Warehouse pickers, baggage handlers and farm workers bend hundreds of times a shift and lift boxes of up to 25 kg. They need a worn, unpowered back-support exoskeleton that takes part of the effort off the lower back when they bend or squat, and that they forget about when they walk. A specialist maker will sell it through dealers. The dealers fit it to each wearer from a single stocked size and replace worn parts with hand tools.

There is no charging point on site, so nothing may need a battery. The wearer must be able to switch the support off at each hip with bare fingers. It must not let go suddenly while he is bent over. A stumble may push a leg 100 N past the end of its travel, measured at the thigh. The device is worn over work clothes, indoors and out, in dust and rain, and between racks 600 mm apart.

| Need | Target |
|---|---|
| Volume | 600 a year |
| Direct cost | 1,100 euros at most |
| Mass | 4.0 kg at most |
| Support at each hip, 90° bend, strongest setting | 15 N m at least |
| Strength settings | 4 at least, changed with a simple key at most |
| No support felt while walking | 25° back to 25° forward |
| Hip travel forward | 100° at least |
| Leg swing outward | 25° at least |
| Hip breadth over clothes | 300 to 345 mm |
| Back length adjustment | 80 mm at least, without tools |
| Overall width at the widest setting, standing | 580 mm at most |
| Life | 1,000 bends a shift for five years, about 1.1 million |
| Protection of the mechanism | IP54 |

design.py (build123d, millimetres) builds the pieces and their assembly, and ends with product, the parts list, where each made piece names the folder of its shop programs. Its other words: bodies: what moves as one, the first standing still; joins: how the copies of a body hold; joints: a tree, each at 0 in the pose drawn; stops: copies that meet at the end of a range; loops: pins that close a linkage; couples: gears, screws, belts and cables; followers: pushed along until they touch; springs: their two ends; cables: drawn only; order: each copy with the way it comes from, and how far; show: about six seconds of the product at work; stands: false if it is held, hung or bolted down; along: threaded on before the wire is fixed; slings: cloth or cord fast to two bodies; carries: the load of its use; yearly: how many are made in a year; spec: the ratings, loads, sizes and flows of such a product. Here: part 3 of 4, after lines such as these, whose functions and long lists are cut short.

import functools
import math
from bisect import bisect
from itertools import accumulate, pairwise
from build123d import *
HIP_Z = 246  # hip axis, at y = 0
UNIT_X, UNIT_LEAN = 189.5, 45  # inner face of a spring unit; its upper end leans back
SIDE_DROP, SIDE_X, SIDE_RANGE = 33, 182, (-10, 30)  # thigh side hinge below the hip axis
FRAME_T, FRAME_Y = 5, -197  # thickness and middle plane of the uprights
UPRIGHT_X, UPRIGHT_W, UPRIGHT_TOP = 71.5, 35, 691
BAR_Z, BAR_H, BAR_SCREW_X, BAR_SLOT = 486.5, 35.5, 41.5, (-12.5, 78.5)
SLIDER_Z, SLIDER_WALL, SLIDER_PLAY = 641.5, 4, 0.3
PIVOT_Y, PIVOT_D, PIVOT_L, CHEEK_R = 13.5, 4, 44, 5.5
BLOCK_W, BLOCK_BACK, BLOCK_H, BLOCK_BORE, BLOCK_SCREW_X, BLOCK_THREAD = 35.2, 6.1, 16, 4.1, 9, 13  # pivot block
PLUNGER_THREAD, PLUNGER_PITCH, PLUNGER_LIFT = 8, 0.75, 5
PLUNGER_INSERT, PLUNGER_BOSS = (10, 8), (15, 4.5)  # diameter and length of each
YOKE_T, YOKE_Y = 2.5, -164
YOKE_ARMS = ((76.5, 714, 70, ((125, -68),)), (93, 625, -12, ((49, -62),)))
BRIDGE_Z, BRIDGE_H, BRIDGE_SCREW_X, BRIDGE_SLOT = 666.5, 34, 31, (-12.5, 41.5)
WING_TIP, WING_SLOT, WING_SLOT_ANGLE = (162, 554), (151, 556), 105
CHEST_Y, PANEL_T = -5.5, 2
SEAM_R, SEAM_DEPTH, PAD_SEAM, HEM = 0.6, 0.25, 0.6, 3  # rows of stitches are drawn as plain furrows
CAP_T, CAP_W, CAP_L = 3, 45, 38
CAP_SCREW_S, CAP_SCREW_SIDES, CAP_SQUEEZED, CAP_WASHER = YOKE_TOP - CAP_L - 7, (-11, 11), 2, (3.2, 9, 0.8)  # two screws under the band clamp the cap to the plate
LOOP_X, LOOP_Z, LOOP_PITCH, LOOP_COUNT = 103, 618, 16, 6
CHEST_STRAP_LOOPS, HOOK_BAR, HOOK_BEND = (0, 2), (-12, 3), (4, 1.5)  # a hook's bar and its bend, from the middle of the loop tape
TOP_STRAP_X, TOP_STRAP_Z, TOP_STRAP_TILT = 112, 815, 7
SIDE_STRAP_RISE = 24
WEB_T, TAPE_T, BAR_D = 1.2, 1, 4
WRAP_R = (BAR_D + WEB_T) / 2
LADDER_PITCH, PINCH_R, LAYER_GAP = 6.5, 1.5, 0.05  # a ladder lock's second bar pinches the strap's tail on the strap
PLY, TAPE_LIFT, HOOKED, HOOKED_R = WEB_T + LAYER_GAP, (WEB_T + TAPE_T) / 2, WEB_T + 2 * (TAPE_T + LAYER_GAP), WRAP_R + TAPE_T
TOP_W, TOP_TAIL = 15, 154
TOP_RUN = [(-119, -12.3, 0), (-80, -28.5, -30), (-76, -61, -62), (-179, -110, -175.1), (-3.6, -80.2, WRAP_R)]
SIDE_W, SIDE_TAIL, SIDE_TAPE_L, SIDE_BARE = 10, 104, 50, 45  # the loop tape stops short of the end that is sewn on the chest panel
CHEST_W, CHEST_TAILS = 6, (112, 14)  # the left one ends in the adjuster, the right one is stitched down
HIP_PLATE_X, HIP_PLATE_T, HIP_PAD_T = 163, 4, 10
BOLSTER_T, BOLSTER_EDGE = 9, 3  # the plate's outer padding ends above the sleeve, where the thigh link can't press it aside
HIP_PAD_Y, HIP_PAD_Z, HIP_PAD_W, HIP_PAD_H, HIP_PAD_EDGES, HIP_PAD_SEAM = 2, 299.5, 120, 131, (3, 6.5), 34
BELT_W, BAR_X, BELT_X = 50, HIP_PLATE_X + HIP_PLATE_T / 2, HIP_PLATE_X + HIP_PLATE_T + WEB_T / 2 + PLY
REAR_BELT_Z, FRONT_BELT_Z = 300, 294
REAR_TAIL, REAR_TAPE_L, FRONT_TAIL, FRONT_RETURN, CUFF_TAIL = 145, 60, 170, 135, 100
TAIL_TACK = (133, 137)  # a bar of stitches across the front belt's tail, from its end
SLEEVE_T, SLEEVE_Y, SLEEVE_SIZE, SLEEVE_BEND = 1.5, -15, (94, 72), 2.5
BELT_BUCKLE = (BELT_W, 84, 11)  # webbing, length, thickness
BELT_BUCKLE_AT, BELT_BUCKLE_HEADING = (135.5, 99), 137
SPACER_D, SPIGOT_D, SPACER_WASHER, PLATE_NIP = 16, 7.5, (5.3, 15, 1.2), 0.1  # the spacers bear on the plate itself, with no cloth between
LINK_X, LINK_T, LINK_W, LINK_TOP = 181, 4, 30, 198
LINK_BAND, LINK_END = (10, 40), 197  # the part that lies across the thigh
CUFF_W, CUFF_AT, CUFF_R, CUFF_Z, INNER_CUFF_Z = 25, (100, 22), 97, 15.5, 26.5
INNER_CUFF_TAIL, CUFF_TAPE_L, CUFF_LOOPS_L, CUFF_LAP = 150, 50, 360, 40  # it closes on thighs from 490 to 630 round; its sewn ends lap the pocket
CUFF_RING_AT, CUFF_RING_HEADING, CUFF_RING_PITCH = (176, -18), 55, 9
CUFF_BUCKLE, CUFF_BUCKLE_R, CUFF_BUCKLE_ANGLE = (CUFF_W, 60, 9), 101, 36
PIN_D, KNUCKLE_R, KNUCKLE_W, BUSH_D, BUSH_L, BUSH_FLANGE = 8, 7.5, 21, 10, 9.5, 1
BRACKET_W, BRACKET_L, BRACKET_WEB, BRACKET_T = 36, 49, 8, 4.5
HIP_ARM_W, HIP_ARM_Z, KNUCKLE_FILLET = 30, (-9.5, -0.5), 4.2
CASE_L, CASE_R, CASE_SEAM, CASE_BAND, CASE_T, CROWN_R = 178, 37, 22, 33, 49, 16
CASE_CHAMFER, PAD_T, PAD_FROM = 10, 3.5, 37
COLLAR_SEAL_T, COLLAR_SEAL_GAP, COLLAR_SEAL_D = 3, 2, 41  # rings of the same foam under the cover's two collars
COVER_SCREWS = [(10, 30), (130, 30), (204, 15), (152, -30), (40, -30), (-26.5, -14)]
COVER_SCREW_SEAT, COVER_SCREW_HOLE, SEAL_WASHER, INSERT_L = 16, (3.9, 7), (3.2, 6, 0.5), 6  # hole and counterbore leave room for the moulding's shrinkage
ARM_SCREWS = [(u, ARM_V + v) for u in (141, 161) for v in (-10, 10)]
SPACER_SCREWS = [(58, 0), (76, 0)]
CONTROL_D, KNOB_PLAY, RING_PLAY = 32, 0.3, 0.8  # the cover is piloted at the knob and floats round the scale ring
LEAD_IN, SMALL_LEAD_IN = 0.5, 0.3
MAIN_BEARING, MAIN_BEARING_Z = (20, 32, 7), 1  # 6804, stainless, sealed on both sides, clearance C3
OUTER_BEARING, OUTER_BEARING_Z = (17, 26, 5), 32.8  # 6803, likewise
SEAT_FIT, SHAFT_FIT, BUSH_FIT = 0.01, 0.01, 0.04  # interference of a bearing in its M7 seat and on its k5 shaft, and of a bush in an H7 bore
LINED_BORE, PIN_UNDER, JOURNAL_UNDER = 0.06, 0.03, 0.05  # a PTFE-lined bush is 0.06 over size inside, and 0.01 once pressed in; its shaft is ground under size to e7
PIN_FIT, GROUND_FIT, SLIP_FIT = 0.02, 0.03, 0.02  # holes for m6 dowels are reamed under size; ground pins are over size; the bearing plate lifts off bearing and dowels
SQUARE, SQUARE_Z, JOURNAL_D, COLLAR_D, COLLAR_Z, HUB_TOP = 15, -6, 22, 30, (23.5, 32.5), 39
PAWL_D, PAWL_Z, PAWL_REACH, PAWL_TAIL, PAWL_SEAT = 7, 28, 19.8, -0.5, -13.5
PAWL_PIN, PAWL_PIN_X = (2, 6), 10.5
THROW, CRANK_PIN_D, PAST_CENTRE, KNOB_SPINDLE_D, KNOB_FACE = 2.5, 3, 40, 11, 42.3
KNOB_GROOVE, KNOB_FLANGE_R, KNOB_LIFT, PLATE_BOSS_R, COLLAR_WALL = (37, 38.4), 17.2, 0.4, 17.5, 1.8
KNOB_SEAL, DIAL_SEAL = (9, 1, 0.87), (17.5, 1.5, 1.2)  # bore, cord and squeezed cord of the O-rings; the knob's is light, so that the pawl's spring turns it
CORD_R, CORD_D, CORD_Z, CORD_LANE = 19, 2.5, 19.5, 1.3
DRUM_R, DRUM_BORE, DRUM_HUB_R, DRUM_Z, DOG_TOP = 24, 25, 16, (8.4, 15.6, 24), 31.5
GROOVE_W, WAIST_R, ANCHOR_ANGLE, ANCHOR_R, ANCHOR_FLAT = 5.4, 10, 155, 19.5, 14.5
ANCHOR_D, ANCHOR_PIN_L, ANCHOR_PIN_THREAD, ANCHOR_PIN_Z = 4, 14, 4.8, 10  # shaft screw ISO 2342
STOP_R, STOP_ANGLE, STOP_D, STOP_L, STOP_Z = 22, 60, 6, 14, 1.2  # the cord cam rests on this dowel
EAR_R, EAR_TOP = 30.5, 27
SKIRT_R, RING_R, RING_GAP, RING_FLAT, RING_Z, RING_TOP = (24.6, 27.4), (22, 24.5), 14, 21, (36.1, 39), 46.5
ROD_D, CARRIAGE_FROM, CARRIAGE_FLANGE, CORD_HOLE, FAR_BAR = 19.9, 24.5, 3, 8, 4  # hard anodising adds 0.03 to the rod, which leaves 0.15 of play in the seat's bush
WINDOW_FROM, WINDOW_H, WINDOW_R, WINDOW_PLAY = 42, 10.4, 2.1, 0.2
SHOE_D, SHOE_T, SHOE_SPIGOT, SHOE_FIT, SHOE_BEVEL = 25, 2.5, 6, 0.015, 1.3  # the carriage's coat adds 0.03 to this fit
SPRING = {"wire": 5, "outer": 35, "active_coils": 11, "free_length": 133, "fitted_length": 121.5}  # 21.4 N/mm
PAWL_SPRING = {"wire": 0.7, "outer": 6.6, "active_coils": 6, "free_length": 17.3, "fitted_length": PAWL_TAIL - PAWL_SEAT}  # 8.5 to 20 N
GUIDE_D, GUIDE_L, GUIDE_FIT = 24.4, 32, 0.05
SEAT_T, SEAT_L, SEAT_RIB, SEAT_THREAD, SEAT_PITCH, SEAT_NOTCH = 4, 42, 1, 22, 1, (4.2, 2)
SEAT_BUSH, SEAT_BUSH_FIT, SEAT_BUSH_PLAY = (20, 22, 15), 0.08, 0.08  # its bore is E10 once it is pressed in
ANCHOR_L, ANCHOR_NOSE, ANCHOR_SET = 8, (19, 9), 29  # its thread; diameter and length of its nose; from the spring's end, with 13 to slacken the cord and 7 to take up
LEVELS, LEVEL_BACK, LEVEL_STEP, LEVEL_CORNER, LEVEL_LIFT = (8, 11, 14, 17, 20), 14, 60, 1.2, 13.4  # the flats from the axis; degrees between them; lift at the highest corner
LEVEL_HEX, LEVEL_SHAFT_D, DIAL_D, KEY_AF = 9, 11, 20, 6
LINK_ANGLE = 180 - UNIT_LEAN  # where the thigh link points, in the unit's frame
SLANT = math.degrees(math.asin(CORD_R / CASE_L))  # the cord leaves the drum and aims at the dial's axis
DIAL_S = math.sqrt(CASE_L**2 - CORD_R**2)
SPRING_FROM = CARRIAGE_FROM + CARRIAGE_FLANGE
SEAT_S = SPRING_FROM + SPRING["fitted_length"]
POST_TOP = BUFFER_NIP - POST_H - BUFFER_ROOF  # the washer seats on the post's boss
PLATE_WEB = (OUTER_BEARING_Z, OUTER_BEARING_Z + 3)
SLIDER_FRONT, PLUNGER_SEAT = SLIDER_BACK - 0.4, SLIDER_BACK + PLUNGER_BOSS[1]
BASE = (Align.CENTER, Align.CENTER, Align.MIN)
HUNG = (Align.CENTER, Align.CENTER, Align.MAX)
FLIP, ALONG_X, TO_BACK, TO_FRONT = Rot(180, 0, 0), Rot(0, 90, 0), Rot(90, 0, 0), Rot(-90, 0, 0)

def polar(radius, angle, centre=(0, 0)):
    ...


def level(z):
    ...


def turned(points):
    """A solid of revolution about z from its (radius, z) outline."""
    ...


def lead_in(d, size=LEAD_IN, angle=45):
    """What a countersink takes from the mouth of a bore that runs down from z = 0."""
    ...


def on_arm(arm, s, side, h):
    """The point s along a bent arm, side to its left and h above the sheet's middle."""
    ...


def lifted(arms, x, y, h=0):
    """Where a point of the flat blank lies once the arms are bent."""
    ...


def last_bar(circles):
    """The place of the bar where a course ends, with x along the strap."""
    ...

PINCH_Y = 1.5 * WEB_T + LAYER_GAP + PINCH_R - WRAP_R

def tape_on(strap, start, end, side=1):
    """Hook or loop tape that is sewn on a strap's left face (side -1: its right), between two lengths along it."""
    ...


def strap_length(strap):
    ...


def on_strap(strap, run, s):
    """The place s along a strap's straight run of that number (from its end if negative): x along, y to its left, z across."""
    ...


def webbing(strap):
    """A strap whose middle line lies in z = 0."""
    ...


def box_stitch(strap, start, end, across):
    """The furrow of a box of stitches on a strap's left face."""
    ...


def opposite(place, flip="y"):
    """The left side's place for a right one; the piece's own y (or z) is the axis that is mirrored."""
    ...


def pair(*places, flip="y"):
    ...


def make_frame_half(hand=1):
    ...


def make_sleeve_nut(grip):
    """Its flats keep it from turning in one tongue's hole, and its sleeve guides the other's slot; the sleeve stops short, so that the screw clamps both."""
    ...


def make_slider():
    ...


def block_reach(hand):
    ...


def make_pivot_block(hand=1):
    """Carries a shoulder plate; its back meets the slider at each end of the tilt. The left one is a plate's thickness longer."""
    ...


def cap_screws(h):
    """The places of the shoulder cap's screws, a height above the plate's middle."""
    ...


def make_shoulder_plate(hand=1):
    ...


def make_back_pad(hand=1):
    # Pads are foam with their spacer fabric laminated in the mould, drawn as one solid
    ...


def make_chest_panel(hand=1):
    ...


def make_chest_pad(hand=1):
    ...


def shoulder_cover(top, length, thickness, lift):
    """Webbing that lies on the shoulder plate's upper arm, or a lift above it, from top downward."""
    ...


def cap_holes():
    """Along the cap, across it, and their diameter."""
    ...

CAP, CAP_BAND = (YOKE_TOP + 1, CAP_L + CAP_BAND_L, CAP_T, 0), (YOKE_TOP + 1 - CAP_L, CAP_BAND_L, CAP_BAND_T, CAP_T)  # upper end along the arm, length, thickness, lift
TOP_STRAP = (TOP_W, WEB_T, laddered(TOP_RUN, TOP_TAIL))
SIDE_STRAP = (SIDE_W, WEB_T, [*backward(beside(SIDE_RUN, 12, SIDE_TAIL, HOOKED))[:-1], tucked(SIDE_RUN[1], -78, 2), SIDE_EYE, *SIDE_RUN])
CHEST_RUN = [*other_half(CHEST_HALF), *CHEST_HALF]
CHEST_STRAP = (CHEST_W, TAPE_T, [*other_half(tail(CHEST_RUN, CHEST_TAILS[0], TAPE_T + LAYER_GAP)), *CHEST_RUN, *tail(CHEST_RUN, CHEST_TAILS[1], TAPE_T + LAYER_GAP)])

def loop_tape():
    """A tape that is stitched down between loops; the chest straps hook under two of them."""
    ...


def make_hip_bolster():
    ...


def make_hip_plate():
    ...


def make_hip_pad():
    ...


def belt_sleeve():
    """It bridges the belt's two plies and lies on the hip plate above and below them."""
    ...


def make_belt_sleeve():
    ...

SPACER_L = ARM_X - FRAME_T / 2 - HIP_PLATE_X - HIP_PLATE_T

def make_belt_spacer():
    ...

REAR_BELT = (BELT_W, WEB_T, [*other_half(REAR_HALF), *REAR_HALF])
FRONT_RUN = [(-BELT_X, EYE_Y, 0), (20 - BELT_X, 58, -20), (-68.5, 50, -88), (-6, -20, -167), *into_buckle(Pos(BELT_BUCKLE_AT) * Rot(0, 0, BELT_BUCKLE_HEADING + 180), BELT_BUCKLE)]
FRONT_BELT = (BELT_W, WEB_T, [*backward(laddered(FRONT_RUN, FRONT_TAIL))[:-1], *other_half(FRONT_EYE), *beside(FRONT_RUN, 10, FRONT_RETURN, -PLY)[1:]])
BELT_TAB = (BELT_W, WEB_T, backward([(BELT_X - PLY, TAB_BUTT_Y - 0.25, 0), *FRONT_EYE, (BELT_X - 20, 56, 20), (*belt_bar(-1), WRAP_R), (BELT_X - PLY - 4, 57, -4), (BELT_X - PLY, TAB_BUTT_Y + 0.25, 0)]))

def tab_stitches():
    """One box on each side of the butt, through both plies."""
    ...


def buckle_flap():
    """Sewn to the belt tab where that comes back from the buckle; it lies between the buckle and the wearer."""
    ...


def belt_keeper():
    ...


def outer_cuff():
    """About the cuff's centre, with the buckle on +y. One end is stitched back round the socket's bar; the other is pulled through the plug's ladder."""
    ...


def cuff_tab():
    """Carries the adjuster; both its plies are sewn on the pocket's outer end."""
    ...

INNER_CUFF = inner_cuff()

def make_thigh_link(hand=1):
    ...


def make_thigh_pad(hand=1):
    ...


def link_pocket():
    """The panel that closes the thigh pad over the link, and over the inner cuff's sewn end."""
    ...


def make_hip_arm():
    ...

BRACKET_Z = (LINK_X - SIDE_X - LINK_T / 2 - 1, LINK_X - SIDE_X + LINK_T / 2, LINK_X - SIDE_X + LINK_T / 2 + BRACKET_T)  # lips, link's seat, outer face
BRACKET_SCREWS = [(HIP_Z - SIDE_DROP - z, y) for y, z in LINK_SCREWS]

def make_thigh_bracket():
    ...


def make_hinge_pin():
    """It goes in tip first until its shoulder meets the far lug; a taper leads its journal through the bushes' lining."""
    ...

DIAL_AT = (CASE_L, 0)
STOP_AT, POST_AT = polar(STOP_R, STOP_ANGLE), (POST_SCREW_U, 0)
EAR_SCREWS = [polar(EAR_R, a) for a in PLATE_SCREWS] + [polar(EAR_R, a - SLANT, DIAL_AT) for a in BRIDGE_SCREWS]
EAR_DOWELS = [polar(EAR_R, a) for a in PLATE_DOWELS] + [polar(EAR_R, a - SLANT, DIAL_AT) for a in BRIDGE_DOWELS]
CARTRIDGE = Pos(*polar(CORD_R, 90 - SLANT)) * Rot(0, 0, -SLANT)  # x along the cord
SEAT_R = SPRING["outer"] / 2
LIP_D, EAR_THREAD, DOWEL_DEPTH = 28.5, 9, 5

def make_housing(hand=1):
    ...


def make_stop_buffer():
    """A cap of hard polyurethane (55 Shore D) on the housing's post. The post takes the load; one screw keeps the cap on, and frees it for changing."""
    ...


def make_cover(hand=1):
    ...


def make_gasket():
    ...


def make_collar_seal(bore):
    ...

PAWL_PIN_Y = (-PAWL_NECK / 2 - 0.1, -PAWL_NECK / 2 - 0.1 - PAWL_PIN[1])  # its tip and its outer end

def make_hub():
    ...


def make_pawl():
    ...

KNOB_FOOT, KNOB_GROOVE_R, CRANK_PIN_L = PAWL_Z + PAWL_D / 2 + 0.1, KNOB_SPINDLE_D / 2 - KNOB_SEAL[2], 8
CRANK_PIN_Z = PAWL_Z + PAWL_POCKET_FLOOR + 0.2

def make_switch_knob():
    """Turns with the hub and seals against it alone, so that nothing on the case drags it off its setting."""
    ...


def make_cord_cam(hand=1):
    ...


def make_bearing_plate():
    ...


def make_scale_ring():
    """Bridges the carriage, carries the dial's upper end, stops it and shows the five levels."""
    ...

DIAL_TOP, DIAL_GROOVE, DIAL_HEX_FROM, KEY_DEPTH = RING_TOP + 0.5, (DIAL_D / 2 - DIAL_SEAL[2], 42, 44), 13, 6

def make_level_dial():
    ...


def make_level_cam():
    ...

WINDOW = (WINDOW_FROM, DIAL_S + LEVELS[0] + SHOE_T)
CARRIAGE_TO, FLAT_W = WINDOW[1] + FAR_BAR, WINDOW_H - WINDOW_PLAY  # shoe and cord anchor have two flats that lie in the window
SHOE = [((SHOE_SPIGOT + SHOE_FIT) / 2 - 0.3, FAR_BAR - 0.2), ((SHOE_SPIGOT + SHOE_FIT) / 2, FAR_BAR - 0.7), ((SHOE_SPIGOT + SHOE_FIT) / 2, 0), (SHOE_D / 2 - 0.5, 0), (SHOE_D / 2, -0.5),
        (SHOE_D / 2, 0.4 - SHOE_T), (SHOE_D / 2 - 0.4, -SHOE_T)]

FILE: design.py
def make_cam_shoe():
    """The carriage's hardened face, as wide as the level cam's corners reach; its bevels clear the window's corners."""
    half = FLAT_W / 2
    with BuildPart() as shoe:
        add(turned([(0, SHOE[0][1]), *SHOE, (0, -SHOE_T)]))
        with BuildSketch(Plane.XZ):
            Polygon((half, -FAR_BAR), (SHOE_D, -FAR_BAR), (SHOE_D, 0), (half - SHOE_BEVEL, 0), (half, -SHOE_BEVEL), align=None)
            mirror(about=Plane.YZ)
        extrude(amount=SHOE_D, both=True, mode=Mode.SUBTRACT)
    return shoe.part


CARRIAGE = [(SEAT_R - 0.5, CARRIAGE_FROM), (SEAT_R, CARRIAGE_FROM + 0.5), (SEAT_R, SPRING_FROM), (ROD_D / 2, SPRING_FROM), (ROD_D / 2, CARRIAGE_TO - 1.5), (ROD_D / 2 - 1.5, CARRIAGE_TO)]


def carriage_window():
    with BuildSketch() as window:
        with Locations((sum(WINDOW) / 2, 0)):
            RectangleRounded(WINDOW[1] - WINDOW[0], WINDOW_H, WINDOW_R)
    return window.face()


def carriage_slot():
    with BuildSketch() as slot:
        SlotCenterPoint((DIAL_S - LEVEL_LIFT / 2, 0), (DIAL_S, 0), LEVEL_SHAFT_D + 0.2)
    return slot.face()


def make_carriage():
    """A rod through the spring. It hangs by its shoe on the level cam, its flange is the spring's near seat, and it keeps the spring captive if the cord parts."""
    window, slot = carriage_window(), carriage_slot()
    with BuildPart() as carriage:
        add(turned([(0, CARRIAGE_FROM), *CARRIAGE, (0, CARRIAGE_TO)]).rotate(Axis.Y, 90))
        extrude(Plane.XZ * window, ROD_D, both=True, mode=Mode.SUBTRACT)
        extrude(slot, ROD_D, both=True, mode=Mode.SUBTRACT)
        with Locations(Pos(CARRIAGE_FROM, 0) * ALONG_X * FLIP):
            Cylinder(CORD_HOLE / 2, WINDOW_FROM, align=HUNG, mode=Mode.SUBTRACT)
            add(lead_in(CORD_HOLE, 2 * LEAD_IN), mode=Mode.SUBTRACT)
        with Locations(Pos(CARRIAGE_TO, 0) * ALONG_X):
            Cylinder(SHOE_SPIGOT / 2, 2 * FAR_BAR, align=HUNG, mode=Mode.SUBTRACT)
            add(lead_in(SHOE_SPIGOT), mode=Mode.SUBTRACT)
    return carriage.part


GUIDE_BORE, SEAT_BORE, SEAT_BUSH_Z = ROD_D - GUIDE_FIT, SEAT_THREAD - SEAT_PITCH, SEAT_T - SEAT_BUSH[2]
GUIDE = [(GUIDE_D / 2, 0), (GUIDE_D / 2, GUIDE_L - 3), (GUIDE_D / 2 - 1, GUIDE_L)]

SEAT = [(GUIDE_D / 2 - 0.5, -SEAT_L), (GUIDE_D / 2, 1.5 - SEAT_L), (GUIDE_D / 2, 0), (SEAT_R, 0), (SEAT_R, SEAT_T - 0.5), (SEAT_R - 0.5, SEAT_T)]


def make_spring_guide():
    """Keeps the spring's coils off the carriage."""
    with BuildPart() as guide:
        add(turned([(GUIDE_BORE / 2, 0), *GUIDE, (GUIDE_BORE / 2, GUIDE_L)]))
        with Locations(FLIP):
            add(lead_in(GUIDE_BORE), mode=Mode.SUBTRACT)
    return guide.part


def seat_notches():
    width, depth = SEAT_NOTCH
    with BuildSketch() as notches:
        with PolarLocations(SEAT_R - depth + width, 6):
            SlotOverall(2 * width, width)
    return notches.sketch


def make_spring_seat():
    """A nut that slides on the carriage in a polymer bush; its own metal stays 0.5 off the rod. A hook spanner turns it on the cord anchor until the spring has its fitted length, whatever the cord's."""
    notches = seat_notches()
    rib = [(SEAT_BORE / 2, SEAT_BUSH_Z), (SEAT_BORE / 2, SEAT_BUSH_Z - SEAT_RIB)]
    with BuildPart() as seat:
        add(turned([(SEAT_THREAD / 2, -SEAT_L), *SEAT, (SEAT_BUSH[1] / 2, SEAT_T), (SEAT_BUSH[1] / 2, SEAT_BUSH_Z), *rib, (SEAT_THREAD / 2, SEAT_BUSH_Z - SEAT_RIB)]))
        with Locations((0, 0, SEAT_T)):
            add(lead_in(SEAT_BUSH[1]), mode=Mode.SUBTRACT)
        extrude(notches, SEAT_T, mode=Mode.SUBTRACT)
    return seat.part


ANCHOR = [(ANCHOR_NOSE[0] / 2 - 0.5, -ANCHOR_NOSE[1]), (ANCHOR_NOSE[0] / 2, 0.5 - ANCHOR_NOSE[1]), (ANCHOR_NOSE[0] / 2, 0), (SEAT_THREAD / 2 - 0.8, 0), (SEAT_THREAD / 2, 0.8), (SEAT_THREAD / 2, ANCHOR_L - 0.8), (SEAT_THREAD / 2 - 0.8, ANCHOR_L)]
SEAT_PIN_Z, SEAT_PIN_L = ANCHOR_D - ANCHOR_NOSE[1], 10


def make_cord_anchor():
    """Slides in the carriage's window, which keeps it from turning; its thread stands out on both sides, and its fork takes the cord's loop."""
    with BuildPart() as anchor:
        add(turned([(0, ANCHOR[0][1]), *ANCHOR, (0, ANCHOR_L)]))
        Box(FLAT_W, 2 * SEAT_THREAD, 2 * SEAT_THREAD, mode=Mode.INTERSECT)
        Box(GROOVE_W, 2 * SEAT_THREAD, ANCHOR_NOSE[1], align=HUNG, mode=Mode.SUBTRACT)
        with Locations(Pos(FLAT_W / 2, 0, SEAT_PIN_Z) * ALONG_X):
            Cylinder((ANCHOR_D - PIN_FIT) / 2, FLAT_W, align=HUNG, mode=Mode.SUBTRACT)
            add(lead_in(ANCHOR_D - PIN_FIT, SMALL_LEAD_IN), mode=Mode.SUBTRACT)
    return anchor.part


def make_spring(spring):
    return make_ring(spring["outer"] - 2 * spring["wire"], spring["outer"], spring["fitted_length"])


# ================================================================ bought parts
def make_ring(bore, outside, length, align=BASE):
    with BuildPart() as ring:
        Cylinder(outside / 2, length, align=align)
        Cylinder(bore / 2, length, align=align, mode=Mode.SUBTRACT)
    return ring.part


def make_screw(d, length, head, high, key, button=True):
    with BuildPart() as screw:
        with BuildSketch(Plane.XZ):
            with BuildLine():
                Polyline((0.2 * head + 0.3, high), (0, high), (0, -length), (0.38 * d, -length), (d / 2, 0.12 * d - length), (d / 2, 0), (head / 2, 0), (head / 2, (0.15 if button else 0.9) * high))
                if button:
                    RadiusArc((head / 2, 0.15 * high), (0.2 * head + 0.3, high), -0.6 * head)
                else:
                    Polyline((head / 2, 0.9 * high), (0.45 * head, high), (0.2 * head + 0.3, high))
            make_face()
        revolve()
        with BuildSketch(level(high)):
            RegularPolygon(key / 2, 6, major_radius=False)
        extrude(amount=-0.55 * high, mode=Mode.SUBTRACT)
    return screw.part


def make_button(d, length):
    return make_screw(d, length, *{3: (5.7, 1.65, 2), 4: (7.6, 2.2, 2.5), 5: (9.5, 2.75, 3), 6: (10.5, 3.3, 4)}[d])


def make_dowel(d, length):
    c = d / 10
    with BuildPart() as dowel:
        add(turned([(0, 0), (d / 2 - c, 0), (d / 2, c), (d / 2, length - c), (d / 2 - c, length), (0, length)]))
    return dowel.part


def make_knurled_pin(d, length, knurl=4):
    """The knurl's teeth stand 0.12 proud and bite into the plastic; they are drawn as a plain band."""
    with BuildPart() as pin:
        add(make_dowel(d, length))
        with Locations((0, 0, length - d / 10)):
            Cylinder(d / 2 + 0.04, knurl - d / 10, align=HUNG)
    return pin.part


def make_spring_pin(d, length):
    """Slotted and sprung; it is drawn as a closed tube, a little larger than its hole."""
    r = d / 2 + 0.02
    with BuildPart() as pin:
        add(turned([(0.3 * d, 0), (r - 0.15, 0), (r, 0.3), (r, length - 0.3), (r - 0.15, length), (0.3 * d, length)]))
    return pin.part


def make_shaft_screw(d, length, thread):
    with BuildPart() as screw:
        add(turned([(0, 0), (0.38 * d, 0), (d / 2, 0.12 * d), (d / 2, thread), (d / 2 - 0.02, thread), (d / 2 - 0.02, length - 0.3), (d / 2 - 0.3, length), (0, length)]))
        with Locations((0, 0, length)):
            Box(0.15 * d, d, 0.3 * d, align=HUNG, mode=Mode.SUBTRACT)
    return screw.part


def make_o_ring(bore, cord):
    with BuildPart() as ring:
        Torus((bore + cord) / 2, cord / 2)
    return ring.part


def make_cam_bush(length=15):
    """Bronze-backed, so it doesn't swell: pressed in, it leaves the hub 0.06 of play (0.03 to 0.13 at the limits)."""
    inside, outside = (JOURNAL_D + LINED_BORE) / 2, (DRUM_BORE + BUSH_FIT) / 2
    with BuildPart() as bush:
        add(turned([(inside, 0), (outside, 0), (outside, length - LEAD_IN), (outside - SMALL_LEAD_IN, length), (inside + LEAD_IN, length), (inside, length - LEAD_IN)]))
    return bush.part


def make_seat_bush():
    bore, seat, length = SEAT_BUSH
    inside, outside = (bore + SEAT_BUSH_PLAY + SEAT_BUSH_FIT) / 2, (seat + SEAT_BUSH_FIT) / 2
    with BuildPart() as bush:
        add(turned([(inside, 0), (outside - 0.15, 0), (outside, LEAD_IN), (outside, length), (inside, length)]))
    return bush.part


def make_hinge_bush():
    """Pressed in, it leaves the pin 0.04 of play (0.015 to 0.095 at the limits)."""
    inside, outside, end = (PIN_D + LINED_BORE) / 2, (BUSH_D + BUSH_FIT) / 2, BUSH_FLANGE - BUSH_L
    with BuildPart() as bush:
        add(turned([(inside, end), (outside - 0.2, end), (outside, end + LEAD_IN), (outside, 0), (KNUCKLE_R, 0), (KNUCKLE_R, BUSH_FLANGE), (inside + LEAD_IN, BUSH_FLANGE), (inside, BUSH_FLANGE - LEAD_IN)]))
    return bush.part


def make_plunger(moving):
    """An index plunger; z = 0 is its shoulder."""
    end = -PLUNGER_INSERT[1]
    with BuildPart() as part:
        if moving:
            add(turned([(0, end - PLUNGER_LIFT), (2, end - PLUNGER_LIFT), (2.5, end - PLUNGER_LIFT + 0.5), (2.5, 7), (5.6, 7), (5.6, 1.5), (7, 1.5), (7, 8), (5.5, 9.5), (0, 10)]))
        else:
            add(turned([(2.55, end), (PLUNGER_THREAD / 2, end), (PLUNGER_THREAD / 2, 0), (6, 0), (6, 1.5), (5.5, 1.5), (5.5, 6.9), (2.55, 6.9)]))
    return part.part


def make_buckle(size, male, ladder=False):
    """A side-release buckle: x along the strap, z across it; the socket lies toward -x. One half has a ladder lock."""
    web, length, thick = size
    half, end, waist, side = web / 2 + 3, length / 2, -0.05 * length, 1 if male else -1
    split_x = min(0.24 * length, 0.43 * length - BAR_D - LADDER_PITCH - 3)
    bar, slot = end - BAR_D / 2 - ladder * LADDER_PITCH, BAR_D + 0.07 * length + ladder * LADDER_PITCH
    with BuildPart() as buckle:
        with BuildSketch(Plane.XZ):
            RectangleRounded(length, 2 * half, 3.5)
        extrude(amount=thick / 2, both=True)
        with BuildSketch():
            Polygon(*[(-x, y) for x, y in ((-end, -2.4), (-0.25 * length, -thick / 2), (0.25 * length, -thick / 2), (end, -2.4), (end, 2.4), (0.25 * length, thick / 2), (-0.25 * length, thick / 2), (-end, 2.4))][::-1], align=None)
        extrude(amount=half, both=True, mode=Mode.INTERSECT)
        with Locations((split_x, 0)):
            Box(length, thick, 2 * half, align=(Align.MAX if male else Align.MIN, Align.CENTER, Align.CENTER), mode=Mode.SUBTRACT)
        with Locations((side * end, 0)):
            Box(2 * slot, thick, web + 1, mode=Mode.SUBTRACT)
        with Locations((side * bar, 0)):
            Cylinder(BAR_D / 2, web + 2)
        if ladder:
            with Locations((side * (bar + LADDER_PITCH), -side * PINCH_Y)):
                Cylinder(PINCH_R + 0.05, web + 2)
        if male:
            with Locations([(split_x, 0, z) for z in (half - 5, 0, 5 - half)]):
                Box(0.35 * length, thick - 4.4, 4, align=(Align.MAX, Align.CENTER, Align.CENTER))
            with Locations([Pos(waist, 0, z) * Rot(90, 0, 0) for z in (half - 4.5, 4.5 - half)]):
                Cylinder(3.5, thick - 4.4)
        else:
            with Locations((split_x, 0)):
                Box(0.42 * length, thick - 4, 2 * half - 5.6, align=(Align.MAX, Align.CENTER, Align.CENTER), mode=Mode.SUBTRACT)
            with BuildSketch(Plane.XZ):
                with Locations([(waist, z) for z in (half + 0.5, -half - 0.5)]):
                    Ellipse(0.125 * length, 0.1 * web + 2.5)
            extrude(amount=thick, both=True, mode=Mode.SUBTRACT)
    return buckle.part


def make_adjuster(web, length, strap=WEB_T):
    """A slider: the strap runs along x under its two end bars and over the middle one, and is pinched between them."""
    bar = length / 5
    with BuildPart() as lock:
        with BuildSketch(Plane.XZ):
            RectangleRounded(length, web + (3.6 if web < 10 else 5), 1.5)
            Rectangle(length - 2 * bar, web + 0.6, mode=Mode.SUBTRACT)
        extrude(amount=strap / 2 + 1.6, both=True)
        with Locations((0, strap / 2 - 0.05)):
            Box(length, 6, web + 0.6, align=(Align.CENTER, Align.MAX, Align.CENTER), mode=Mode.SUBTRACT)
        with Locations((0, 0.05 - strap / 2)):
            Box(bar, 1.65, web + 2, align=(Align.CENTER, Align.MAX, Align.CENTER))
    return lock.part


def make_strap_ring(web, pitch):
    """An open loop with a round bar at each end; x runs along the strap."""
    with BuildPart() as ring:
        with BuildSketch():
            SlotCenterToCenter(pitch, BAR_D + 0.6)
        extrude(amount=web / 2 + 2.5, both=True)
        fillet([e for f in ring.faces().filter_by(Plane.XY) for e in f.edges()], 1)
        Box(2 * pitch, 2 * BAR_D, web + 1, mode=Mode.SUBTRACT)
        with Locations([(end * pitch / 2, 0) for end in (1, -1)]):
            Cylinder(BAR_D / 2, web + 2)
    return ring.part


def make_ladder_lock(web, length=18):
    """The strap comes along x, turns round the bar at the origin and goes back under the second bar; the flat bar is stitched down."""
    foot = -WRAP_R - WEB_T / 2
    with BuildPart() as lock:
        with BuildSketch(Plane.XZ.offset(-foot)):
            RectangleRounded(length, web + 5, 1.5)
            with Locations((length / 2 - BAR_D, 0)):
                Rectangle(length, web + 0.6, align=(Align.MAX, Align.CENTER), mode=Mode.SUBTRACT)
        extrude(amount=foot - PINCH_Y - PINCH_R - 0.2)
        Cylinder(BAR_D / 2, web + 2)
        with Locations((-LADDER_PITCH, PINCH_Y)):
            Cylinder(PINCH_R + 0.05, web + 2)
    return lock.part


def make_strap_hook(web):
    """A flat snap hook: its tongue goes under a loop of the tape and its raised tip keeps it there; the strap turns round its bar."""
    (x, y), (bend, r) = HOOK_BAR, HOOK_BEND
    tongue = webbing((web, TAPE_T, [(-bend - 2, r, 0), (1 - bend, r, r), (bend, r, r), (x + 4, y, 0)]))
    with BuildPart() as hook:
        with BuildSketch(Plane.XZ.offset(-y)):
            with Locations((x + 3, 0)):
                RectangleRounded(8, web + 4, 1)
            with Locations((x, 0)):
                Rectangle(8, web + 0.6, mode=Mode.SUBTRACT)
        extrude(amount=TAPE_T / 2, both=True)
        add(tongue)
        with Locations(HOOK_BAR):
            Cylinder(TAPE_T, web + 2)
    return hook.part


# ================================================================ places
UNIT = Plane((UNIT_X, 0, HIP_Z), (0, *polar(1, 90 + UNIT_LEAN)), (1, 0, 0)).location
HIP = UNIT * Rot(0, 0, LINK_ANGLE)
HINGE = HIP * Pos(SIDE_DROP, 0, SIDE_X - UNIT_X)
CORDS = UNIT * CARTRIDGE * Pos(0, 0, CORD_Z)
DIAL_PLACE = UNIT * Pos(*DIAL_AT) * Rot(0, 0, -SLANT)
SLIDER = Pos(UPRIGHT_X, FRAME_Y, SLIDER_Z)
PLUNGER = SLIDER * Pos(0, -PLUNGER_SEAT) * Rot(90, 0, 0)
CUFF = Pos(*CUFF_AT, CUFF_Z) * Rot(0, 0, CUFF_BUCKLE_ANGLE - 90)
BELT_BUCKLE_PLACE = Pos(*BELT_BUCKLE_AT, FRONT_BELT_Z) * Rot(0, 0, BELT_BUCKLE_HEADING + 180)
LEFT_AHEAD = Pos(0, YOKE_T, 0)  # the left shoulder plate laps in front of the right one


def upright(y):
    """The place of a blank that stands across the wearer at y."""
    return Pos(0, y, 0) * Plane.XZ.location


def sideways(x):
    """The place of a blank that stands along the wearer's side at x."""
    return Plane.YZ.offset(x).location


def harness(*places, flip="z"):
    return [*places, *(LEFT_AHEAD * opposite(p, flip) for p in places)]


def on_yoke(s, h):
    return (upright(YOKE_Y) * Pos(on_arm(YOKE_ARMS[0], s, 0, h))).position


def cover_place(top, _, thickness, lift):
    h = lift + (YOKE_T + thickness) / 2
    end = on_yoke(top, h)
    down, out = on_yoke(top - 2, h) - end, on_yoke(top, h + 1) - end
    return Plane(end, down, down.cross(out)).location


TOP_PLACE = Pos(TOP_STRAP_X, 0, TOP_STRAP_Z) * Rot(0, TOP_STRAP_TILT, 0) * Plane.YZ.location
SIDE_PLACE = Pos((upright(YOKE_Y) * Pos(lifted(YOKE_ARMS, *WING_SLOT))).position) * Rot(SIDE_STRAP_RISE, 0, 0)
CHEST_FACE = CHEST_Y + PANEL_T / 2
LOOP_PLACE = Plane((LOOP_X, CHEST_FACE + TAPE_T / 2, LOOP_Z), (0, 0, 1), (-1, 0, 0)).location
CHEST_PLACES = [Pos(0, CHEST_FACE + (TAPE_T + YOKE_T) / 2, LOOP_Z + k * LOOP_PITCH) * Rot(0, 0, -math.degrees(math.atan2(YOKE_T, 2 * LOOP_X))) for k in CHEST_STRAP_LOOPS]
WIDTH_JOINTS = [Pos(side * x, y, z) * (TO_FRONT if side > 0 else TO_BACK) * Pos(0, 0, t)
                for x, y, z, t in ((BAR_SCREW_X, FRAME_Y, BAR_Z, FRAME_T), (BRIDGE_SCREW_X, YOKE_Y + YOKE_T / 2, BRIDGE_Z, YOKE_T)) for side in (1, -1)]
SLEEVE_PLACES = [Plane((hand * (HIP_PLATE_X + HIP_PLATE_T + SLEEVE_T / 2), SLEEVE_Y, FRONT_BELT_Z), (0, 0, hand), (0, 1, 0)).location for hand in (1, -1)]
INNER_CUFF_PLACES = pair(Pos(0, 0, INNER_CUFF_Z), flip="z")
STRAPS = {"Top strap": TOP_STRAP, "Side strap": SIDE_STRAP, "Chest strap": CHEST_STRAP, "Loop tape": loop_tape(), "Shoulder cap": shoulder_cover(*CAP), "Cap band": shoulder_cover(*CAP_BAND),
          "Rear belt": REAR_BELT, "Front belt": FRONT_BELT, "Buckle flap": buckle_flap(), "Belt tab": BELT_TAB, "Belt keeper": belt_keeper(), "Belt sleeve": belt_sleeve(),
          "Outer cuff": outer_cuff(), "Inner cuff": INNER_CUFF, "Cuff tab": cuff_tab(), "Link pocket": link_pocket(),
          "Side hook tape": tape_on(SIDE_STRAP, 0, SIDE_TAPE_L), "Side loop tape": tape_on(SIDE_STRAP, SIDE_TAPE_L + 0.5, -SIDE_BARE),
          "Belt hook tape": tape_on(REAR_BELT, -REAR_TAPE_L, -0.01), "Belt loop tape": tape_on(REAR_BELT, REAR_TAPE_L + 0.5, -REAR_TAPE_L - 0.5),
          "Cuff hook tape": tape_on(INNER_CUFF, -CUFF_TAPE_L, -0.01, -1), "Cuff loop tape": tape_on(INNER_CUFF, -CUFF_TAPE_L - CUFF_LOOPS_L, -CUFF_TAPE_L - 0.5, -1)}
STRAP_HOLES = {"Shoulder cap": cap_holes()}
# Boxes of stitches: from and to along the strap, and their width
STRAP_SEAMS = {"Belt tab": tab_stitches(), "Front belt": [(*TAIL_TACK, BELT_W - 2 * HEM)], "Shoulder cap": [(HEM, CAP_L - HEM, CAP_W - 2 * HEM)],
               **{name: [(HEM, strap_length(STRAPS[name]) - HEM, STRAPS[name][0] - 2 * HEM)] for name in ("Belt sleeve", "Link pocket", "Cap band")}}


def make_strap(name):
    strap, furrows = webbing(STRAPS[name]), [box_stitch(STRAPS[name], *box) for box in STRAP_SEAMS.get(name, ())]
    with BuildPart() as part:
        add(strap)
        for furrow in furrows:
            add(furrow, mode=Mode.SUBTRACT)
        for s, z, d in STRAP_HOLES.get(name, ()):
            with Locations(on_strap(STRAPS[name], 0, s) * Pos(0, 0, z) * TO_BACK):
                Cylinder(d / 2, 2 * STRAPS[name][1], mode=Mode.SUBTRACT)
    return part.part


def at(piece, places):
    return [place * piece for place in places]


def in_unit(points, z, turn=Location()):
    return pair(*(UNIT * Pos(*p, z) * turn for p in points))


if __name__ == "__main__":
    assembly = Compound(children=[
        upright(FRAME_Y - FRAME_T / 2) * make_frame_half(),  # Frame half R-1
        upright(FRAME_Y + FRAME_T / 2) * make_frame_half(-1),  # Frame half L-1
        *at(make_sleeve_nut(2 * FRAME_T), WIDTH_JOINTS[:2]),  # Frame nut
        *at(make_sleeve_nut(2 * YOKE_T), WIDTH_JOINTS[2:]),  # Bridge nut
        *at(make_ring(4.3, 12, 1), [p * FLIP * Pos(0, 0, 2 * t) for p, t in zip(WIDTH_JOINTS, (FRAME_T, FRAME_T, YOKE_T, YOKE_T))]),  # Width washer
        *at(make_button(4, 12), [p * FLIP * Pos(0, 0, 2 * FRAME_T + 1) for p in WIDTH_JOINTS[:2]]),  # Frame screw
        *at(make_button(4, 8), [p * FLIP * Pos(0, 0, 2 * YOKE_T + 1) for p in WIDTH_JOINTS[2:]]),  # Bridge screw
        *at(make_slider(), pair(SLIDER, flip="z")),  # Slider
        *at(make_ring(PLUNGER_THREAD, *PLUNGER_INSERT, HUNG), pair(PLUNGER)),  # Plunger insert
        *at(make_plunger(False), pair(PLUNGER)),  # Plunger body
        *at(make_plunger(True), pair(PLUNGER)),  # Plunger knob
        *at(make_knurled_pin(PIVOT_D, PIVOT_L), pair(SLIDER * Pos(-PIVOT_L / 2, PIVOT_Y) * ALONG_X)),  # Pivot pin
        SLIDER * Pos(0, PIVOT_Y) * make_pivot_block(),  # Pivot block R-1
        opposite(SLIDER, "z") * Pos(0, PIVOT_Y) * make_pivot_block(-1),  # Pivot block L-1
        *at(make_button(4, 12), [Pos(hand * UPRIGHT_X + x, FRAME_Y + PIVOT_Y + block_reach(hand) + YOKE_T, SLIDER_Z) * TO_FRONT for hand in (1, -1) for x in (-BLOCK_SCREW_X, BLOCK_SCREW_X)]),  # Block screw
        upright(YOKE_Y) * make_shoulder_plate(),  # Shoulder plate R-1
        LEFT_AHEAD * upright(YOKE_Y) * make_shoulder_plate(-1),  # Shoulder plate L-1
        upright(YOKE_Y) * make_back_pad(),  # Back pad R-1
        LEFT_AHEAD * upright(YOKE_Y) * make_back_pad(-1),  # Back pad L-1
        upright(CHEST_Y) * make_chest_panel(),  # Chest panel R-1
        LEFT_AHEAD * upright(CHEST_Y) * make_chest_panel(-1),  # Chest panel L-1
        upright(CHEST_Y) * make_chest_pad(),  # Chest pad R-1
        LEFT_AHEAD * upright(CHEST_Y) * make_chest_pad(-1),  # Chest pad L-1
        *at(make_strap("Shoulder cap"), harness(cover_place(*CAP))),  # Shoulder cap
        *at(make_ring(*CAP_WASHER), harness(*(upright(YOKE_Y) * p for p in cap_screws(YOKE_T / 2 + CAP_SQUEEZED)), flip="y")),  # Cap washer
        *at(make_button(3, 6), harness(*(upright(YOKE_Y) * p for p in cap_screws(YOKE_T / 2 + CAP_SQUEEZED + CAP_WASHER[2])), flip="y")),  # Cap screw
        *at(make_strap("Cap band"), harness(cover_place(*CAP_BAND))),  # Cap band
        *at(make_strap("Top strap"), harness(TOP_PLACE)),  # Top strap
        *at(make_adjuster(TOP_W, 17, WEB_T + PLY), harness(TOP_PLACE * on_strap(TOP_STRAP, 0, -9) * Pos(0, PLY / 2))),  # Top adjuster
        *at(make_ladder_lock(TOP_W), harness(TOP_PLACE * last_bar(TOP_RUN))),  # Top lock
        *at(make_strap("Side strap"), harness(SIDE_PLACE)),  # Side strap
        *at(make_strap("Side hook tape"), harness(SIDE_PLACE)),  # Side hook tape
        *at(make_strap("Side loop tape"), harness(SIDE_PLACE)),  # Side loop tape
        *at(make_strap("Loop tape"), harness(LOOP_PLACE)),  # Loop tape
        *at(make_strap("Chest strap"), CHEST_PLACES),  # Chest strap
        *at(make_adjuster(CHEST_W, 15, 2 * TAPE_T + LAYER_GAP), [p * on_strap((CHEST_W, TAPE_T, CHEST_RUN), 1, 21) * Pos(0, (TAPE_T + LAYER_GAP) / 2) for p in CHEST_PLACES]),  # Chest adjuster
        *at(make_strap_hook(CHEST_W), [p * turn * Pos(LOOP_X, 0) for turn in (Location(), Rot(0, 180, 0)) for p in CHEST_PLACES]),  # Chest hook
        UNIT * make_housing(),  # Housing R-1
        opposite(UNIT) * make_housing(-1),  # Housing L-1
        UNIT * make_cover(),  # Cover R-1
        opposite(UNIT) * make_cover(-1),  # Cover L-1
        *at(make_gasket(), in_unit([(0, 0)], CASE_SEAM)),  # Gasket
        *at(make_ring(3, 4, INSERT_L, HUNG), in_unit(COVER_SCREWS, CASE_SEAM, FLIP)),  # Cover insert
        *at(make_ring(*SEAL_WASHER), in_unit(COVER_SCREWS, COVER_SCREW_SEAT, FLIP)),  # Sealing washer
        *at(make_screw(3, 12, 5.5, 3, 2.5, False), in_unit(COVER_SCREWS, COVER_SCREW_SEAT - SEAL_WASHER[2], FLIP)),  # Cover screw
        *at(make_ring(5.3, 10, 1), in_unit(ARM_SCREWS, -PAD_T - FRAME_T, FLIP)),  # Arm washer
        *at(make_button(5, 12), in_unit(ARM_SCREWS, -PAD_T - FRAME_T - 1, FLIP)),  # Arm screw
        *at(make_ring(23.9, *MAIN_BEARING[1:]), in_unit([(0, 0)], MAIN_BEARING_Z)),  # Main outer ring
        *at(make_ring(MAIN_BEARING[0], 23.8, MAIN_BEARING[2]), in_unit([(0, 0)], MAIN_BEARING_Z)),  # Main inner ring
        *at(make_ring(20, *OUTER_BEARING[1:]), in_unit([(0, 0)], OUTER_BEARING_Z)),  # Plate outer ring
        *at(make_ring(OUTER_BEARING[0], 19.9, OUTER_BEARING[2]), in_unit([(0, 0)], OUTER_BEARING_Z)),  # Plate inner ring
        *at(make_dowel(STOP_D, STOP_L), in_unit([STOP_AT], STOP_Z)),  # Stop pin
        *at(make_stop_buffer(), pair(UNIT)),  # Stop buffer
        *at(make_ring(4.3, 12, 1), in_unit([POST_AT], POST_TOP, FLIP)),  # Buffer washer
        *at(make_button(4, 8), in_unit([POST_AT], POST_TOP - 1, FLIP)),  # Buffer screw
        *at(make_hub(), pair(HIP)),  # Hub
        *at(make_pawl(), pair(HIP * Pos(0, 0, PAWL_Z))),  # Pawl
        *at(make_spring(PAWL_SPRING), pair(HIP * Pos(PAWL_SEAT, 0, PAWL_Z) * ALONG_X)),  # Pawl spring
        *at(make_spring_pin(*PAWL_PIN), [p * Pos(PAWL_PIN_X, PAWL_PIN_Y[0], PAWL_Z) * TO_BACK for p in pair(HIP)]),  # Pawl pin
        *at(make_switch_knob(), pair(HIP)),  # Switch knob
        *at(make_dowel(CRANK_PIN_D, CRANK_PIN_L), pair(HIP * Pos(THROW, 0, CRANK_PIN_Z))),  # Crank pin
        *at(make_o_ring(*KNOB_SEAL[:2]), in_unit([(0, 0)], sum(KNOB_GROOVE) / 2)),  # Knob seal
        UNIT * make_cord_cam(),  # Cord cam R-1
        opposite(UNIT) * make_cord_cam(-1),  # Cord cam L-1
        *at(make_cam_bush(), in_unit([(0, 0)], DRUM_Z[0] - 0.1)),  # Cam bush
        *at(make_shaft_screw(ANCHOR_D, ANCHOR_PIN_L, ANCHOR_PIN_THREAD), in_unit([polar(ANCHOR_R, ANCHOR_ANGLE)], ANCHOR_PIN_Z)),  # Anchor pin
        *at(make_bearing_plate(), pair(UNIT)),  # Bearing plate
        *at(make_collar_seal(2 * PLATE_BOSS_R), in_unit([(0, 0)], PLATE_WEB[1] + COLLAR_SEAL_T / 2)),  # Plate seal
        *at(make_screw(3, 12, 5.5, 3, 2.5, False), in_unit(EAR_SCREWS, EAR_TOP)),  # Plate screw
        *at(make_dowel(3, 10), in_unit(EAR_DOWELS, CASE_SEAM - DOWEL_DEPTH)),  # Plate dowel
        *at(make_carriage(), pair(CORDS)),  # Carriage
        *at(make_cam_shoe(), pair(CORDS * Pos(WINDOW[1], 0) * ALONG_X)),  # Cam shoe
        *at(make_spring_guide(), pair(CORDS * Pos(SPRING_FROM, 0) * ALONG_X)),  # Spring guide
        *at(make_spring(SPRING), pair(CORDS * Pos(SPRING_FROM, 0) * ALONG_X)),  # Main spring
        *at(make_spring_seat(), pair(CORDS * Pos(SEAT_S, 0) * ALONG_X)),  # Spring seat
        *at(make_seat_bush(), pair(CORDS * Pos(SEAT_S + SEAT_BUSH_Z, 0) * ALONG_X)),  # Seat bush
        *at(make_cord_anchor(), pair(CORDS * Pos(SEAT_S - ANCHOR_SET, 0) * ALONG_X)),  # Cord anchor
        *at(make_dowel(ANCHOR_D, SEAT_PIN_L), pair(CORDS * Pos(SEAT_S - ANCHOR_SET + SEAT_PIN_Z, 0, -SEAT_PIN_L / 2))),  # Seat pin
        *at(make_level_cam(), pair(DIAL_PLACE)),  # Level cam
        *at(make_level_dial(), pair(DIAL_PLACE)),  # Level dial
        *at(make_o_ring(*DIAL_SEAL[:2]), in_unit([DIAL_AT], sum(DIAL_GROOVE[1:]) / 2)),  # Dial seal
        *at(make_scale_ring(), pair(DIAL_PLACE)),  # Scale ring
        *at(make_collar_seal(CONTROL_D), in_unit([DIAL_AT], RING_Z[1] + COLLAR_SEAL_T / 2)),  # Ring seal

        *at(make_hip_arm(), pair(HIP)),  # Hip arm
        *at(make_button(6, 16), pair(HIP * Pos(0, 0, HIP_ARM_Z[0]) * FLIP)),  # Hub screw
        *at(make_hinge_bush(), pair(*(HINGE * turn * Pos(0, 0, KNUCKLE_W / 2) for turn in (TO_BACK, TO_FRONT)))),  # Hinge bush
        *at(make_hinge_pin(), [p * TO_FRONT * Pos(0, 0, -BRACKET_W / 2) for p in pair(HINGE)]),  # Hinge pin
        *at(make_thigh_bracket(), pair(HINGE)),  # Thigh bracket
        *at(make_button(3, 8), pair(*(HINGE * Pos(*p, BRACKET_Z[1] - LINK_T) * FLIP for p in BRACKET_SCREWS))),  # Link screw
        sideways(LINK_X) * make_thigh_link(),  # Thigh link R-1
        sideways(-LINK_X) * make_thigh_link(-1),  # Thigh link L-1
        sideways(LINK_X) * make_thigh_pad(),  # Thigh pad R-1
        sideways(-LINK_X) * make_thigh_pad(-1),  # Thigh pad L-1
        *at(make_strap("Link pocket"), pair(Pos(0, 0, sum(LINK_BAND) / 2), flip="z")),  # Link pocket
        *at(make_strap("Inner cuff"), INNER_CUFF_PLACES),  # Inner cuff
        *at(make_strap("Cuff hook tape"), INNER_CUFF_PLACES),  # Cuff hook tape
        *at(make_strap("Cuff loop tape"), INNER_CUFF_PLACES),  # Cuff loop tape
        *at(make_strap("Cuff tab"), INNER_CUFF_PLACES),  # Cuff tab
        *at(make_strap_ring(CUFF_W, CUFF_RING_PITCH), [p * Pos(CUFF_RING_AT) * Rot(0, 0, CUFF_RING_HEADING) for p in INNER_CUFF_PLACES]),  # Cuff adjuster
        *at(make_strap("Outer cuff"), pair(CUFF, flip="z")),  # Outer cuff
        *at(make_buckle(CUFF_BUCKLE, False), pair(CUFF * Pos(0, CUFF_BUCKLE_R) * Rot(0, 0, 180), flip="z")),  # Cuff socket
        *at(make_buckle(CUFF_BUCKLE, True, ladder=True), pair(CUFF * Pos(0, CUFF_BUCKLE_R) * Rot(0, 0, 180), flip="z")),  # Cuff plug
        *at(make_belt_spacer(), in_unit(SPACER_SCREWS, -PAD_T - FRAME_T - SPACER_L)),  # Belt spacer
        *at(make_ring(*SPACER_WASHER), in_unit(SPACER_SCREWS, HIP_PLATE_X - UNIT_X, FLIP)),  # Spacer washer
        *at(make_button(5, 30), in_unit(SPACER_SCREWS, HIP_PLATE_X - UNIT_X - SPACER_WASHER[2], FLIP)),  # Spacer screw
        *at(make_hip_plate(), pair(sideways(BAR_X), flip="z")),  # Hip plate
        *at(make_hip_bolster(), pair(sideways(HIP_PLATE_X + HIP_PLATE_T + BOLSTER_T / 2), flip="z")),  # Hip bolster
        *at(make_belt_sleeve(), SLEEVE_PLACES),  # Belt sleeve
        *at(make_hip_pad(), pair(sideways(HIP_PLATE_X) * Pos(HIP_PAD_Y, HIP_PAD_Z) * FLIP)),  # Hip pad
        Pos(0, 0, REAR_BELT_Z) * make_strap("Rear belt"),  # Rear belt-1
        *at(make_strap("Belt hook tape"), pair(Pos(0, 0, REAR_BELT_Z), flip="z")),  # Belt hook tape
        Pos(0, 0, REAR_BELT_Z) * make_strap("Belt loop tape"),  # Belt loop tape-1
        Pos(0, 0, FRONT_BELT_Z) * make_strap("Front belt"),  # Front belt-1
        Pos(0, 0, FRONT_BELT_Z) * make_strap("Buckle flap"),  # Buckle flap-1
        Pos(0, 0, FRONT_BELT_Z) * make_strap("Belt tab"),  # Belt tab-1
        Pos(0, 0, FRONT_BELT_Z) * on_strap((BELT_W, WEB_T, FRONT_RUN), 1, 16) * Pos(0, -PLY / 2) * make_adjuster(BELT_W, 24, WEB_T + PLY),  # Belt adjuster-1
        Pos(0, 0, FRONT_BELT_Z) * on_strap((BELT_W, WEB_T, FRONT_RUN), 3, -45) * Pos(0, WEB_T / 2 + 0.4) * ALONG_X * make_strap("Belt keeper"),  # Belt keeper-1
        BELT_BUCKLE_PLACE * make_buckle(BELT_BUCKLE, False, ladder=True),  # Belt socket-1
        BELT_BUCKLE_PLACE * make_buckle(BELT_BUCKLE, True),  # Belt plug-1
    ])


# ================================================================ the product
SIDES = {"R": 1, "L": -1}
BLACK, BRIGHT, CLOTH = "#2a2a2c anodised aluminium", "stainless steel", "#232325 fabric"


def made(material, finish, *names, **more):
    return {name: {"folder": name.lower().replace(" ", "_"), "material": material, "finish": finish, **more} for name in names}


def hands(*names):
    return [f"{name} {side}" for name in names for side in SIDES]


def bought(name, finish, material, grams, *names, **more):
    return {n: {"bought": name, "finish": finish, "material": material, "grams": grams, **more} for n in names}


PLUNGER_SCREW = {"d": PLUNGER_THREAD, "pitch": PLUNGER_PITCH, "from": [0, 0, 0], "to": [0, 0, -PLUNGER_INSERT[1]]}
SEAT_SCREW = {"d": SEAT_THREAD, "pitch": SEAT_PITCH}
pieces = {
    **made("aluminium 6061-T6", "#303032 paint", *hands("Frame half")),
    **made("aluminium 6061-T6", "aluminium", "Bearing plate", "Scale ring"),
    **made("aluminium 7075-T6", "aluminium", "Switch knob"),
    **made("aluminium 7075-T6", BLACK, *hands("Housing", "Shoulder plate", "Thigh link"), "Hip arm", "Thigh bracket", "Belt spacer"),
    **made("aluminium 7075-T6", "#6f7276 anodised aluminium", "Carriage"),
    **made("alloy steel 42CrMo4", "blackened steel", *hands("Cord cam")),  # bought quenched and tempered to 30 HRC, and cut as sold
    **made("aluminium 7075-T6", "#6f7276 anodised aluminium", "Spring seat", threads=[{"male": False, **SEAT_SCREW, "from": [0, 0, -SEAT_L], "to": [0, 0, SEAT_BUSH_Z - SEAT_RIB]}]),
    **made("stainless steel 303", BRIGHT, "Cord anchor", threads=[{"male": True, **SEAT_SCREW, "from": [0, 0, 0], "to": [0, 0, ANCHOR_L]}]),
    **made("stainless steel 303", BRIGHT, "Frame nut", "Bridge nut", "Hub", "Level dial"),
    **made("stainless steel 420", BRIGHT, "Pawl", "Level cam", "Cam shoe", "Hinge pin"),
    **made("spring steel", "blackened steel", "Main spring", "Pawl spring"),
    **made("TPU", "black rubber", "Stop buffer"),
    **made("PC-ABS", "#2a2a2c plastic", *hands("Cover")),
    **made("PA6-GF30", "#38383a plastic", "Slider"),
    **made("PA6", "#2a2a2c plastic", "Hip plate"),
    **made("acetal (POM)", "black plastic", *hands("Pivot block")),
    **made("acetal (POM)", "white plastic", "Spring guide"),
    **made("foam", "black rubber", "Gasket", "Plate seal", "Ring seal"),
    **made("foam", CLOTH, *hands("Back pad", "Chest pad", "Thigh pad"), "Hip pad", "Hip bolster"),
    **made("fabric", CLOTH, *STRAPS, *hands("Chest panel")),
    # Anchor pins, spring seats and the arm, spacer, buffer, hub, link and plate screws go in with threadlocker, which also seals the tapped holes through each housing
    # Carriage, spring, both cams and pawl are greased for life with food-grade PTFE grease, which the case's seals keep in
    # Cover screws have a nylon patch and are reached from the inner side, with the unit off its frame arm
    **{name: {"bought": size, **({"finish": BRIGHT} if size.startswith("ISO") else {})} for name, size in {
        "Frame screw": "ISO7380 M4x12", "Bridge screw": "ISO7380 M4x8", "Block screw": "ISO7380 M4x12", "Arm screw": "ISO7380 M5x12", "Spacer screw": "ISO7380 M5x30", "Cap screw": "ISO7380 M3x6",
        "Buffer screw": "ISO7380 M4x8", "Hub screw": "ISO7380 M6x16", "Link screw": "ISO7380 M3x8", "Cover screw": "ISO4762 M3x12", "Plate screw": "ISO4762 M3x12", "Cover insert": "INSERT M3x6",
        "Arm washer": "ISO7089 M5", "Plate dowel": "ISO2338 3x10", "Main outer ring": "BEARING 6804", "Main inner ring": "BEARING 6804", "Plate outer ring": "BEARING 6803", "Plate inner ring": "BEARING 6803",
        "Knob seal": "ORING 9x1", "Dial seal": "ORING 17.5x1.5"}.items()},
    **bought("large washer ISO 7093 M3", BRIGHT, "stainless steel 304", 0.35, "Cap washer"),
    **bought("large washer ISO 7093 M4", BRIGHT, "stainless steel 304", 0.8, "Width washer", "Buffer washer"),
    **bought("large washer ISO 7093 M5", BRIGHT, "stainless steel 304", 1.5, "Spacer washer"),
    **bought("nylon sealing washer 3.2 x 6 x 0.5", "white plastic", "PA6", 0.01, "Sealing washer"),
    **bought("hardened dowel pin ISO 8734 6 x 14", BRIGHT, "stainless steel 420", 3, "Stop pin"),
    **bought("hardened dowel pin ISO 8734 4 x 10", BRIGHT, "stainless steel 420", 1, "Seat pin"),
    **bought("slotted shaft screw ISO 2342 M4 x 14", BRIGHT, "stainless steel 303", 1.3, "Anchor pin", threads=[{"male": True, "d": ANCHOR_D, "pitch": 0.7, "from": [0, 0, ANCHOR_PIN_THREAD], "to": [0, 0, 0]}]),
    **bought("slotted spring pin ISO 8752 2 x 6", BRIGHT, "stainless spring steel 301", 0.1, "Pawl pin"),
    **bought("hardened dowel pin ISO 8734 3 x 8", BRIGHT, "stainless steel 420", 0.4, "Crank pin"),
    **bought("knurled hinge pin 4 x 44", BRIGHT, "stainless steel 303", 4.4, "Pivot pin"),
    **bought("knurled heat-set insert M8x0.75 x 8", "brass", "brass C360", 2.3, "Plunger insert", threads=[{"male": False, **PLUNGER_SCREW}]),
    **bought("mini index plunger M8x0.75, pin 5", "black plastic", "stainless steel 304", 5, "Plunger body", threads=[{"male": True, **PLUNGER_SCREW}]),
    **bought("mini index plunger M8x0.75, pin 5", "#4a4a4c plastic", "stainless steel 304", 4, "Plunger knob"),
    **bought("PTFE-lined bronze plain bearing ISO 3547 22 x 25 x 15", "bronze", "phosphor bronze", 14, "Cam bush"),
    **bought("PTFE-filled acetal plain bearing 20 x 22 x 15", "#c9c29a plastic", "acetal (POM)", 1.5, "Seat bush"),
    **bought("flanged PTFE-lined bronze plain bearing ISO 3547 8 x 10 x 9.5", "bronze", "phosphor bronze", 2.8, "Hinge bush"),
    **bought("adjustable side-release buckle 50 mm", "#38383a plastic", "acetal (POM)", 20, "Belt socket", "Belt plug"),
    **bought("adjustable side-release buckle 25 mm", "#38383a plastic", "acetal (POM)", 6, "Cuff socket", "Cuff plug"),
    **bought("ladder lock strap clip 50 mm", "#38383a plastic", "acetal (POM)", 5, "Belt adjuster"),
    **bought("strap loop ring 25 mm", "#38383a plastic", "acetal (POM)", 1.5, "Cuff adjuster"),
    **bought("ladder lock strap clip 15 mm", "#38383a plastic", "acetal (POM)", 1, "Top adjuster"),
    **bought("sew-on ladder lock clip 15 mm", "#38383a plastic", "acetal (POM)", 1.2, "Top lock"),
    **bought("flat snap hook for 6 mm tape", "blackened steel", "stainless steel 304", 1.5, "Chest hook"),
    **bought("ladder lock strap clip 6 mm", "#38383a plastic", "acetal (POM)", 0.5, "Chest adjuster"),
}
PER_SIDE = {"Block screw": 2, "Cap screw": 2, "Cap washer": 2, "Chest hook": 2, "Cover insert": 6, "Cover screw": 6, "Sealing washer": 6, "Arm screw": 4, "Arm washer": 4, "Plate screw": 5, "Plate dowel": 4, "Hinge bush": 2, "Link screw": 6,
            "Belt spacer": 2, "Spacer washer": 2, "Spacer screw": 2}
bodies, joins, joints, stops, loops, couples, followers, springs, cables, halves, carries = {"frame L": []}, [], [], [], [], [], [], [], [], {}, []
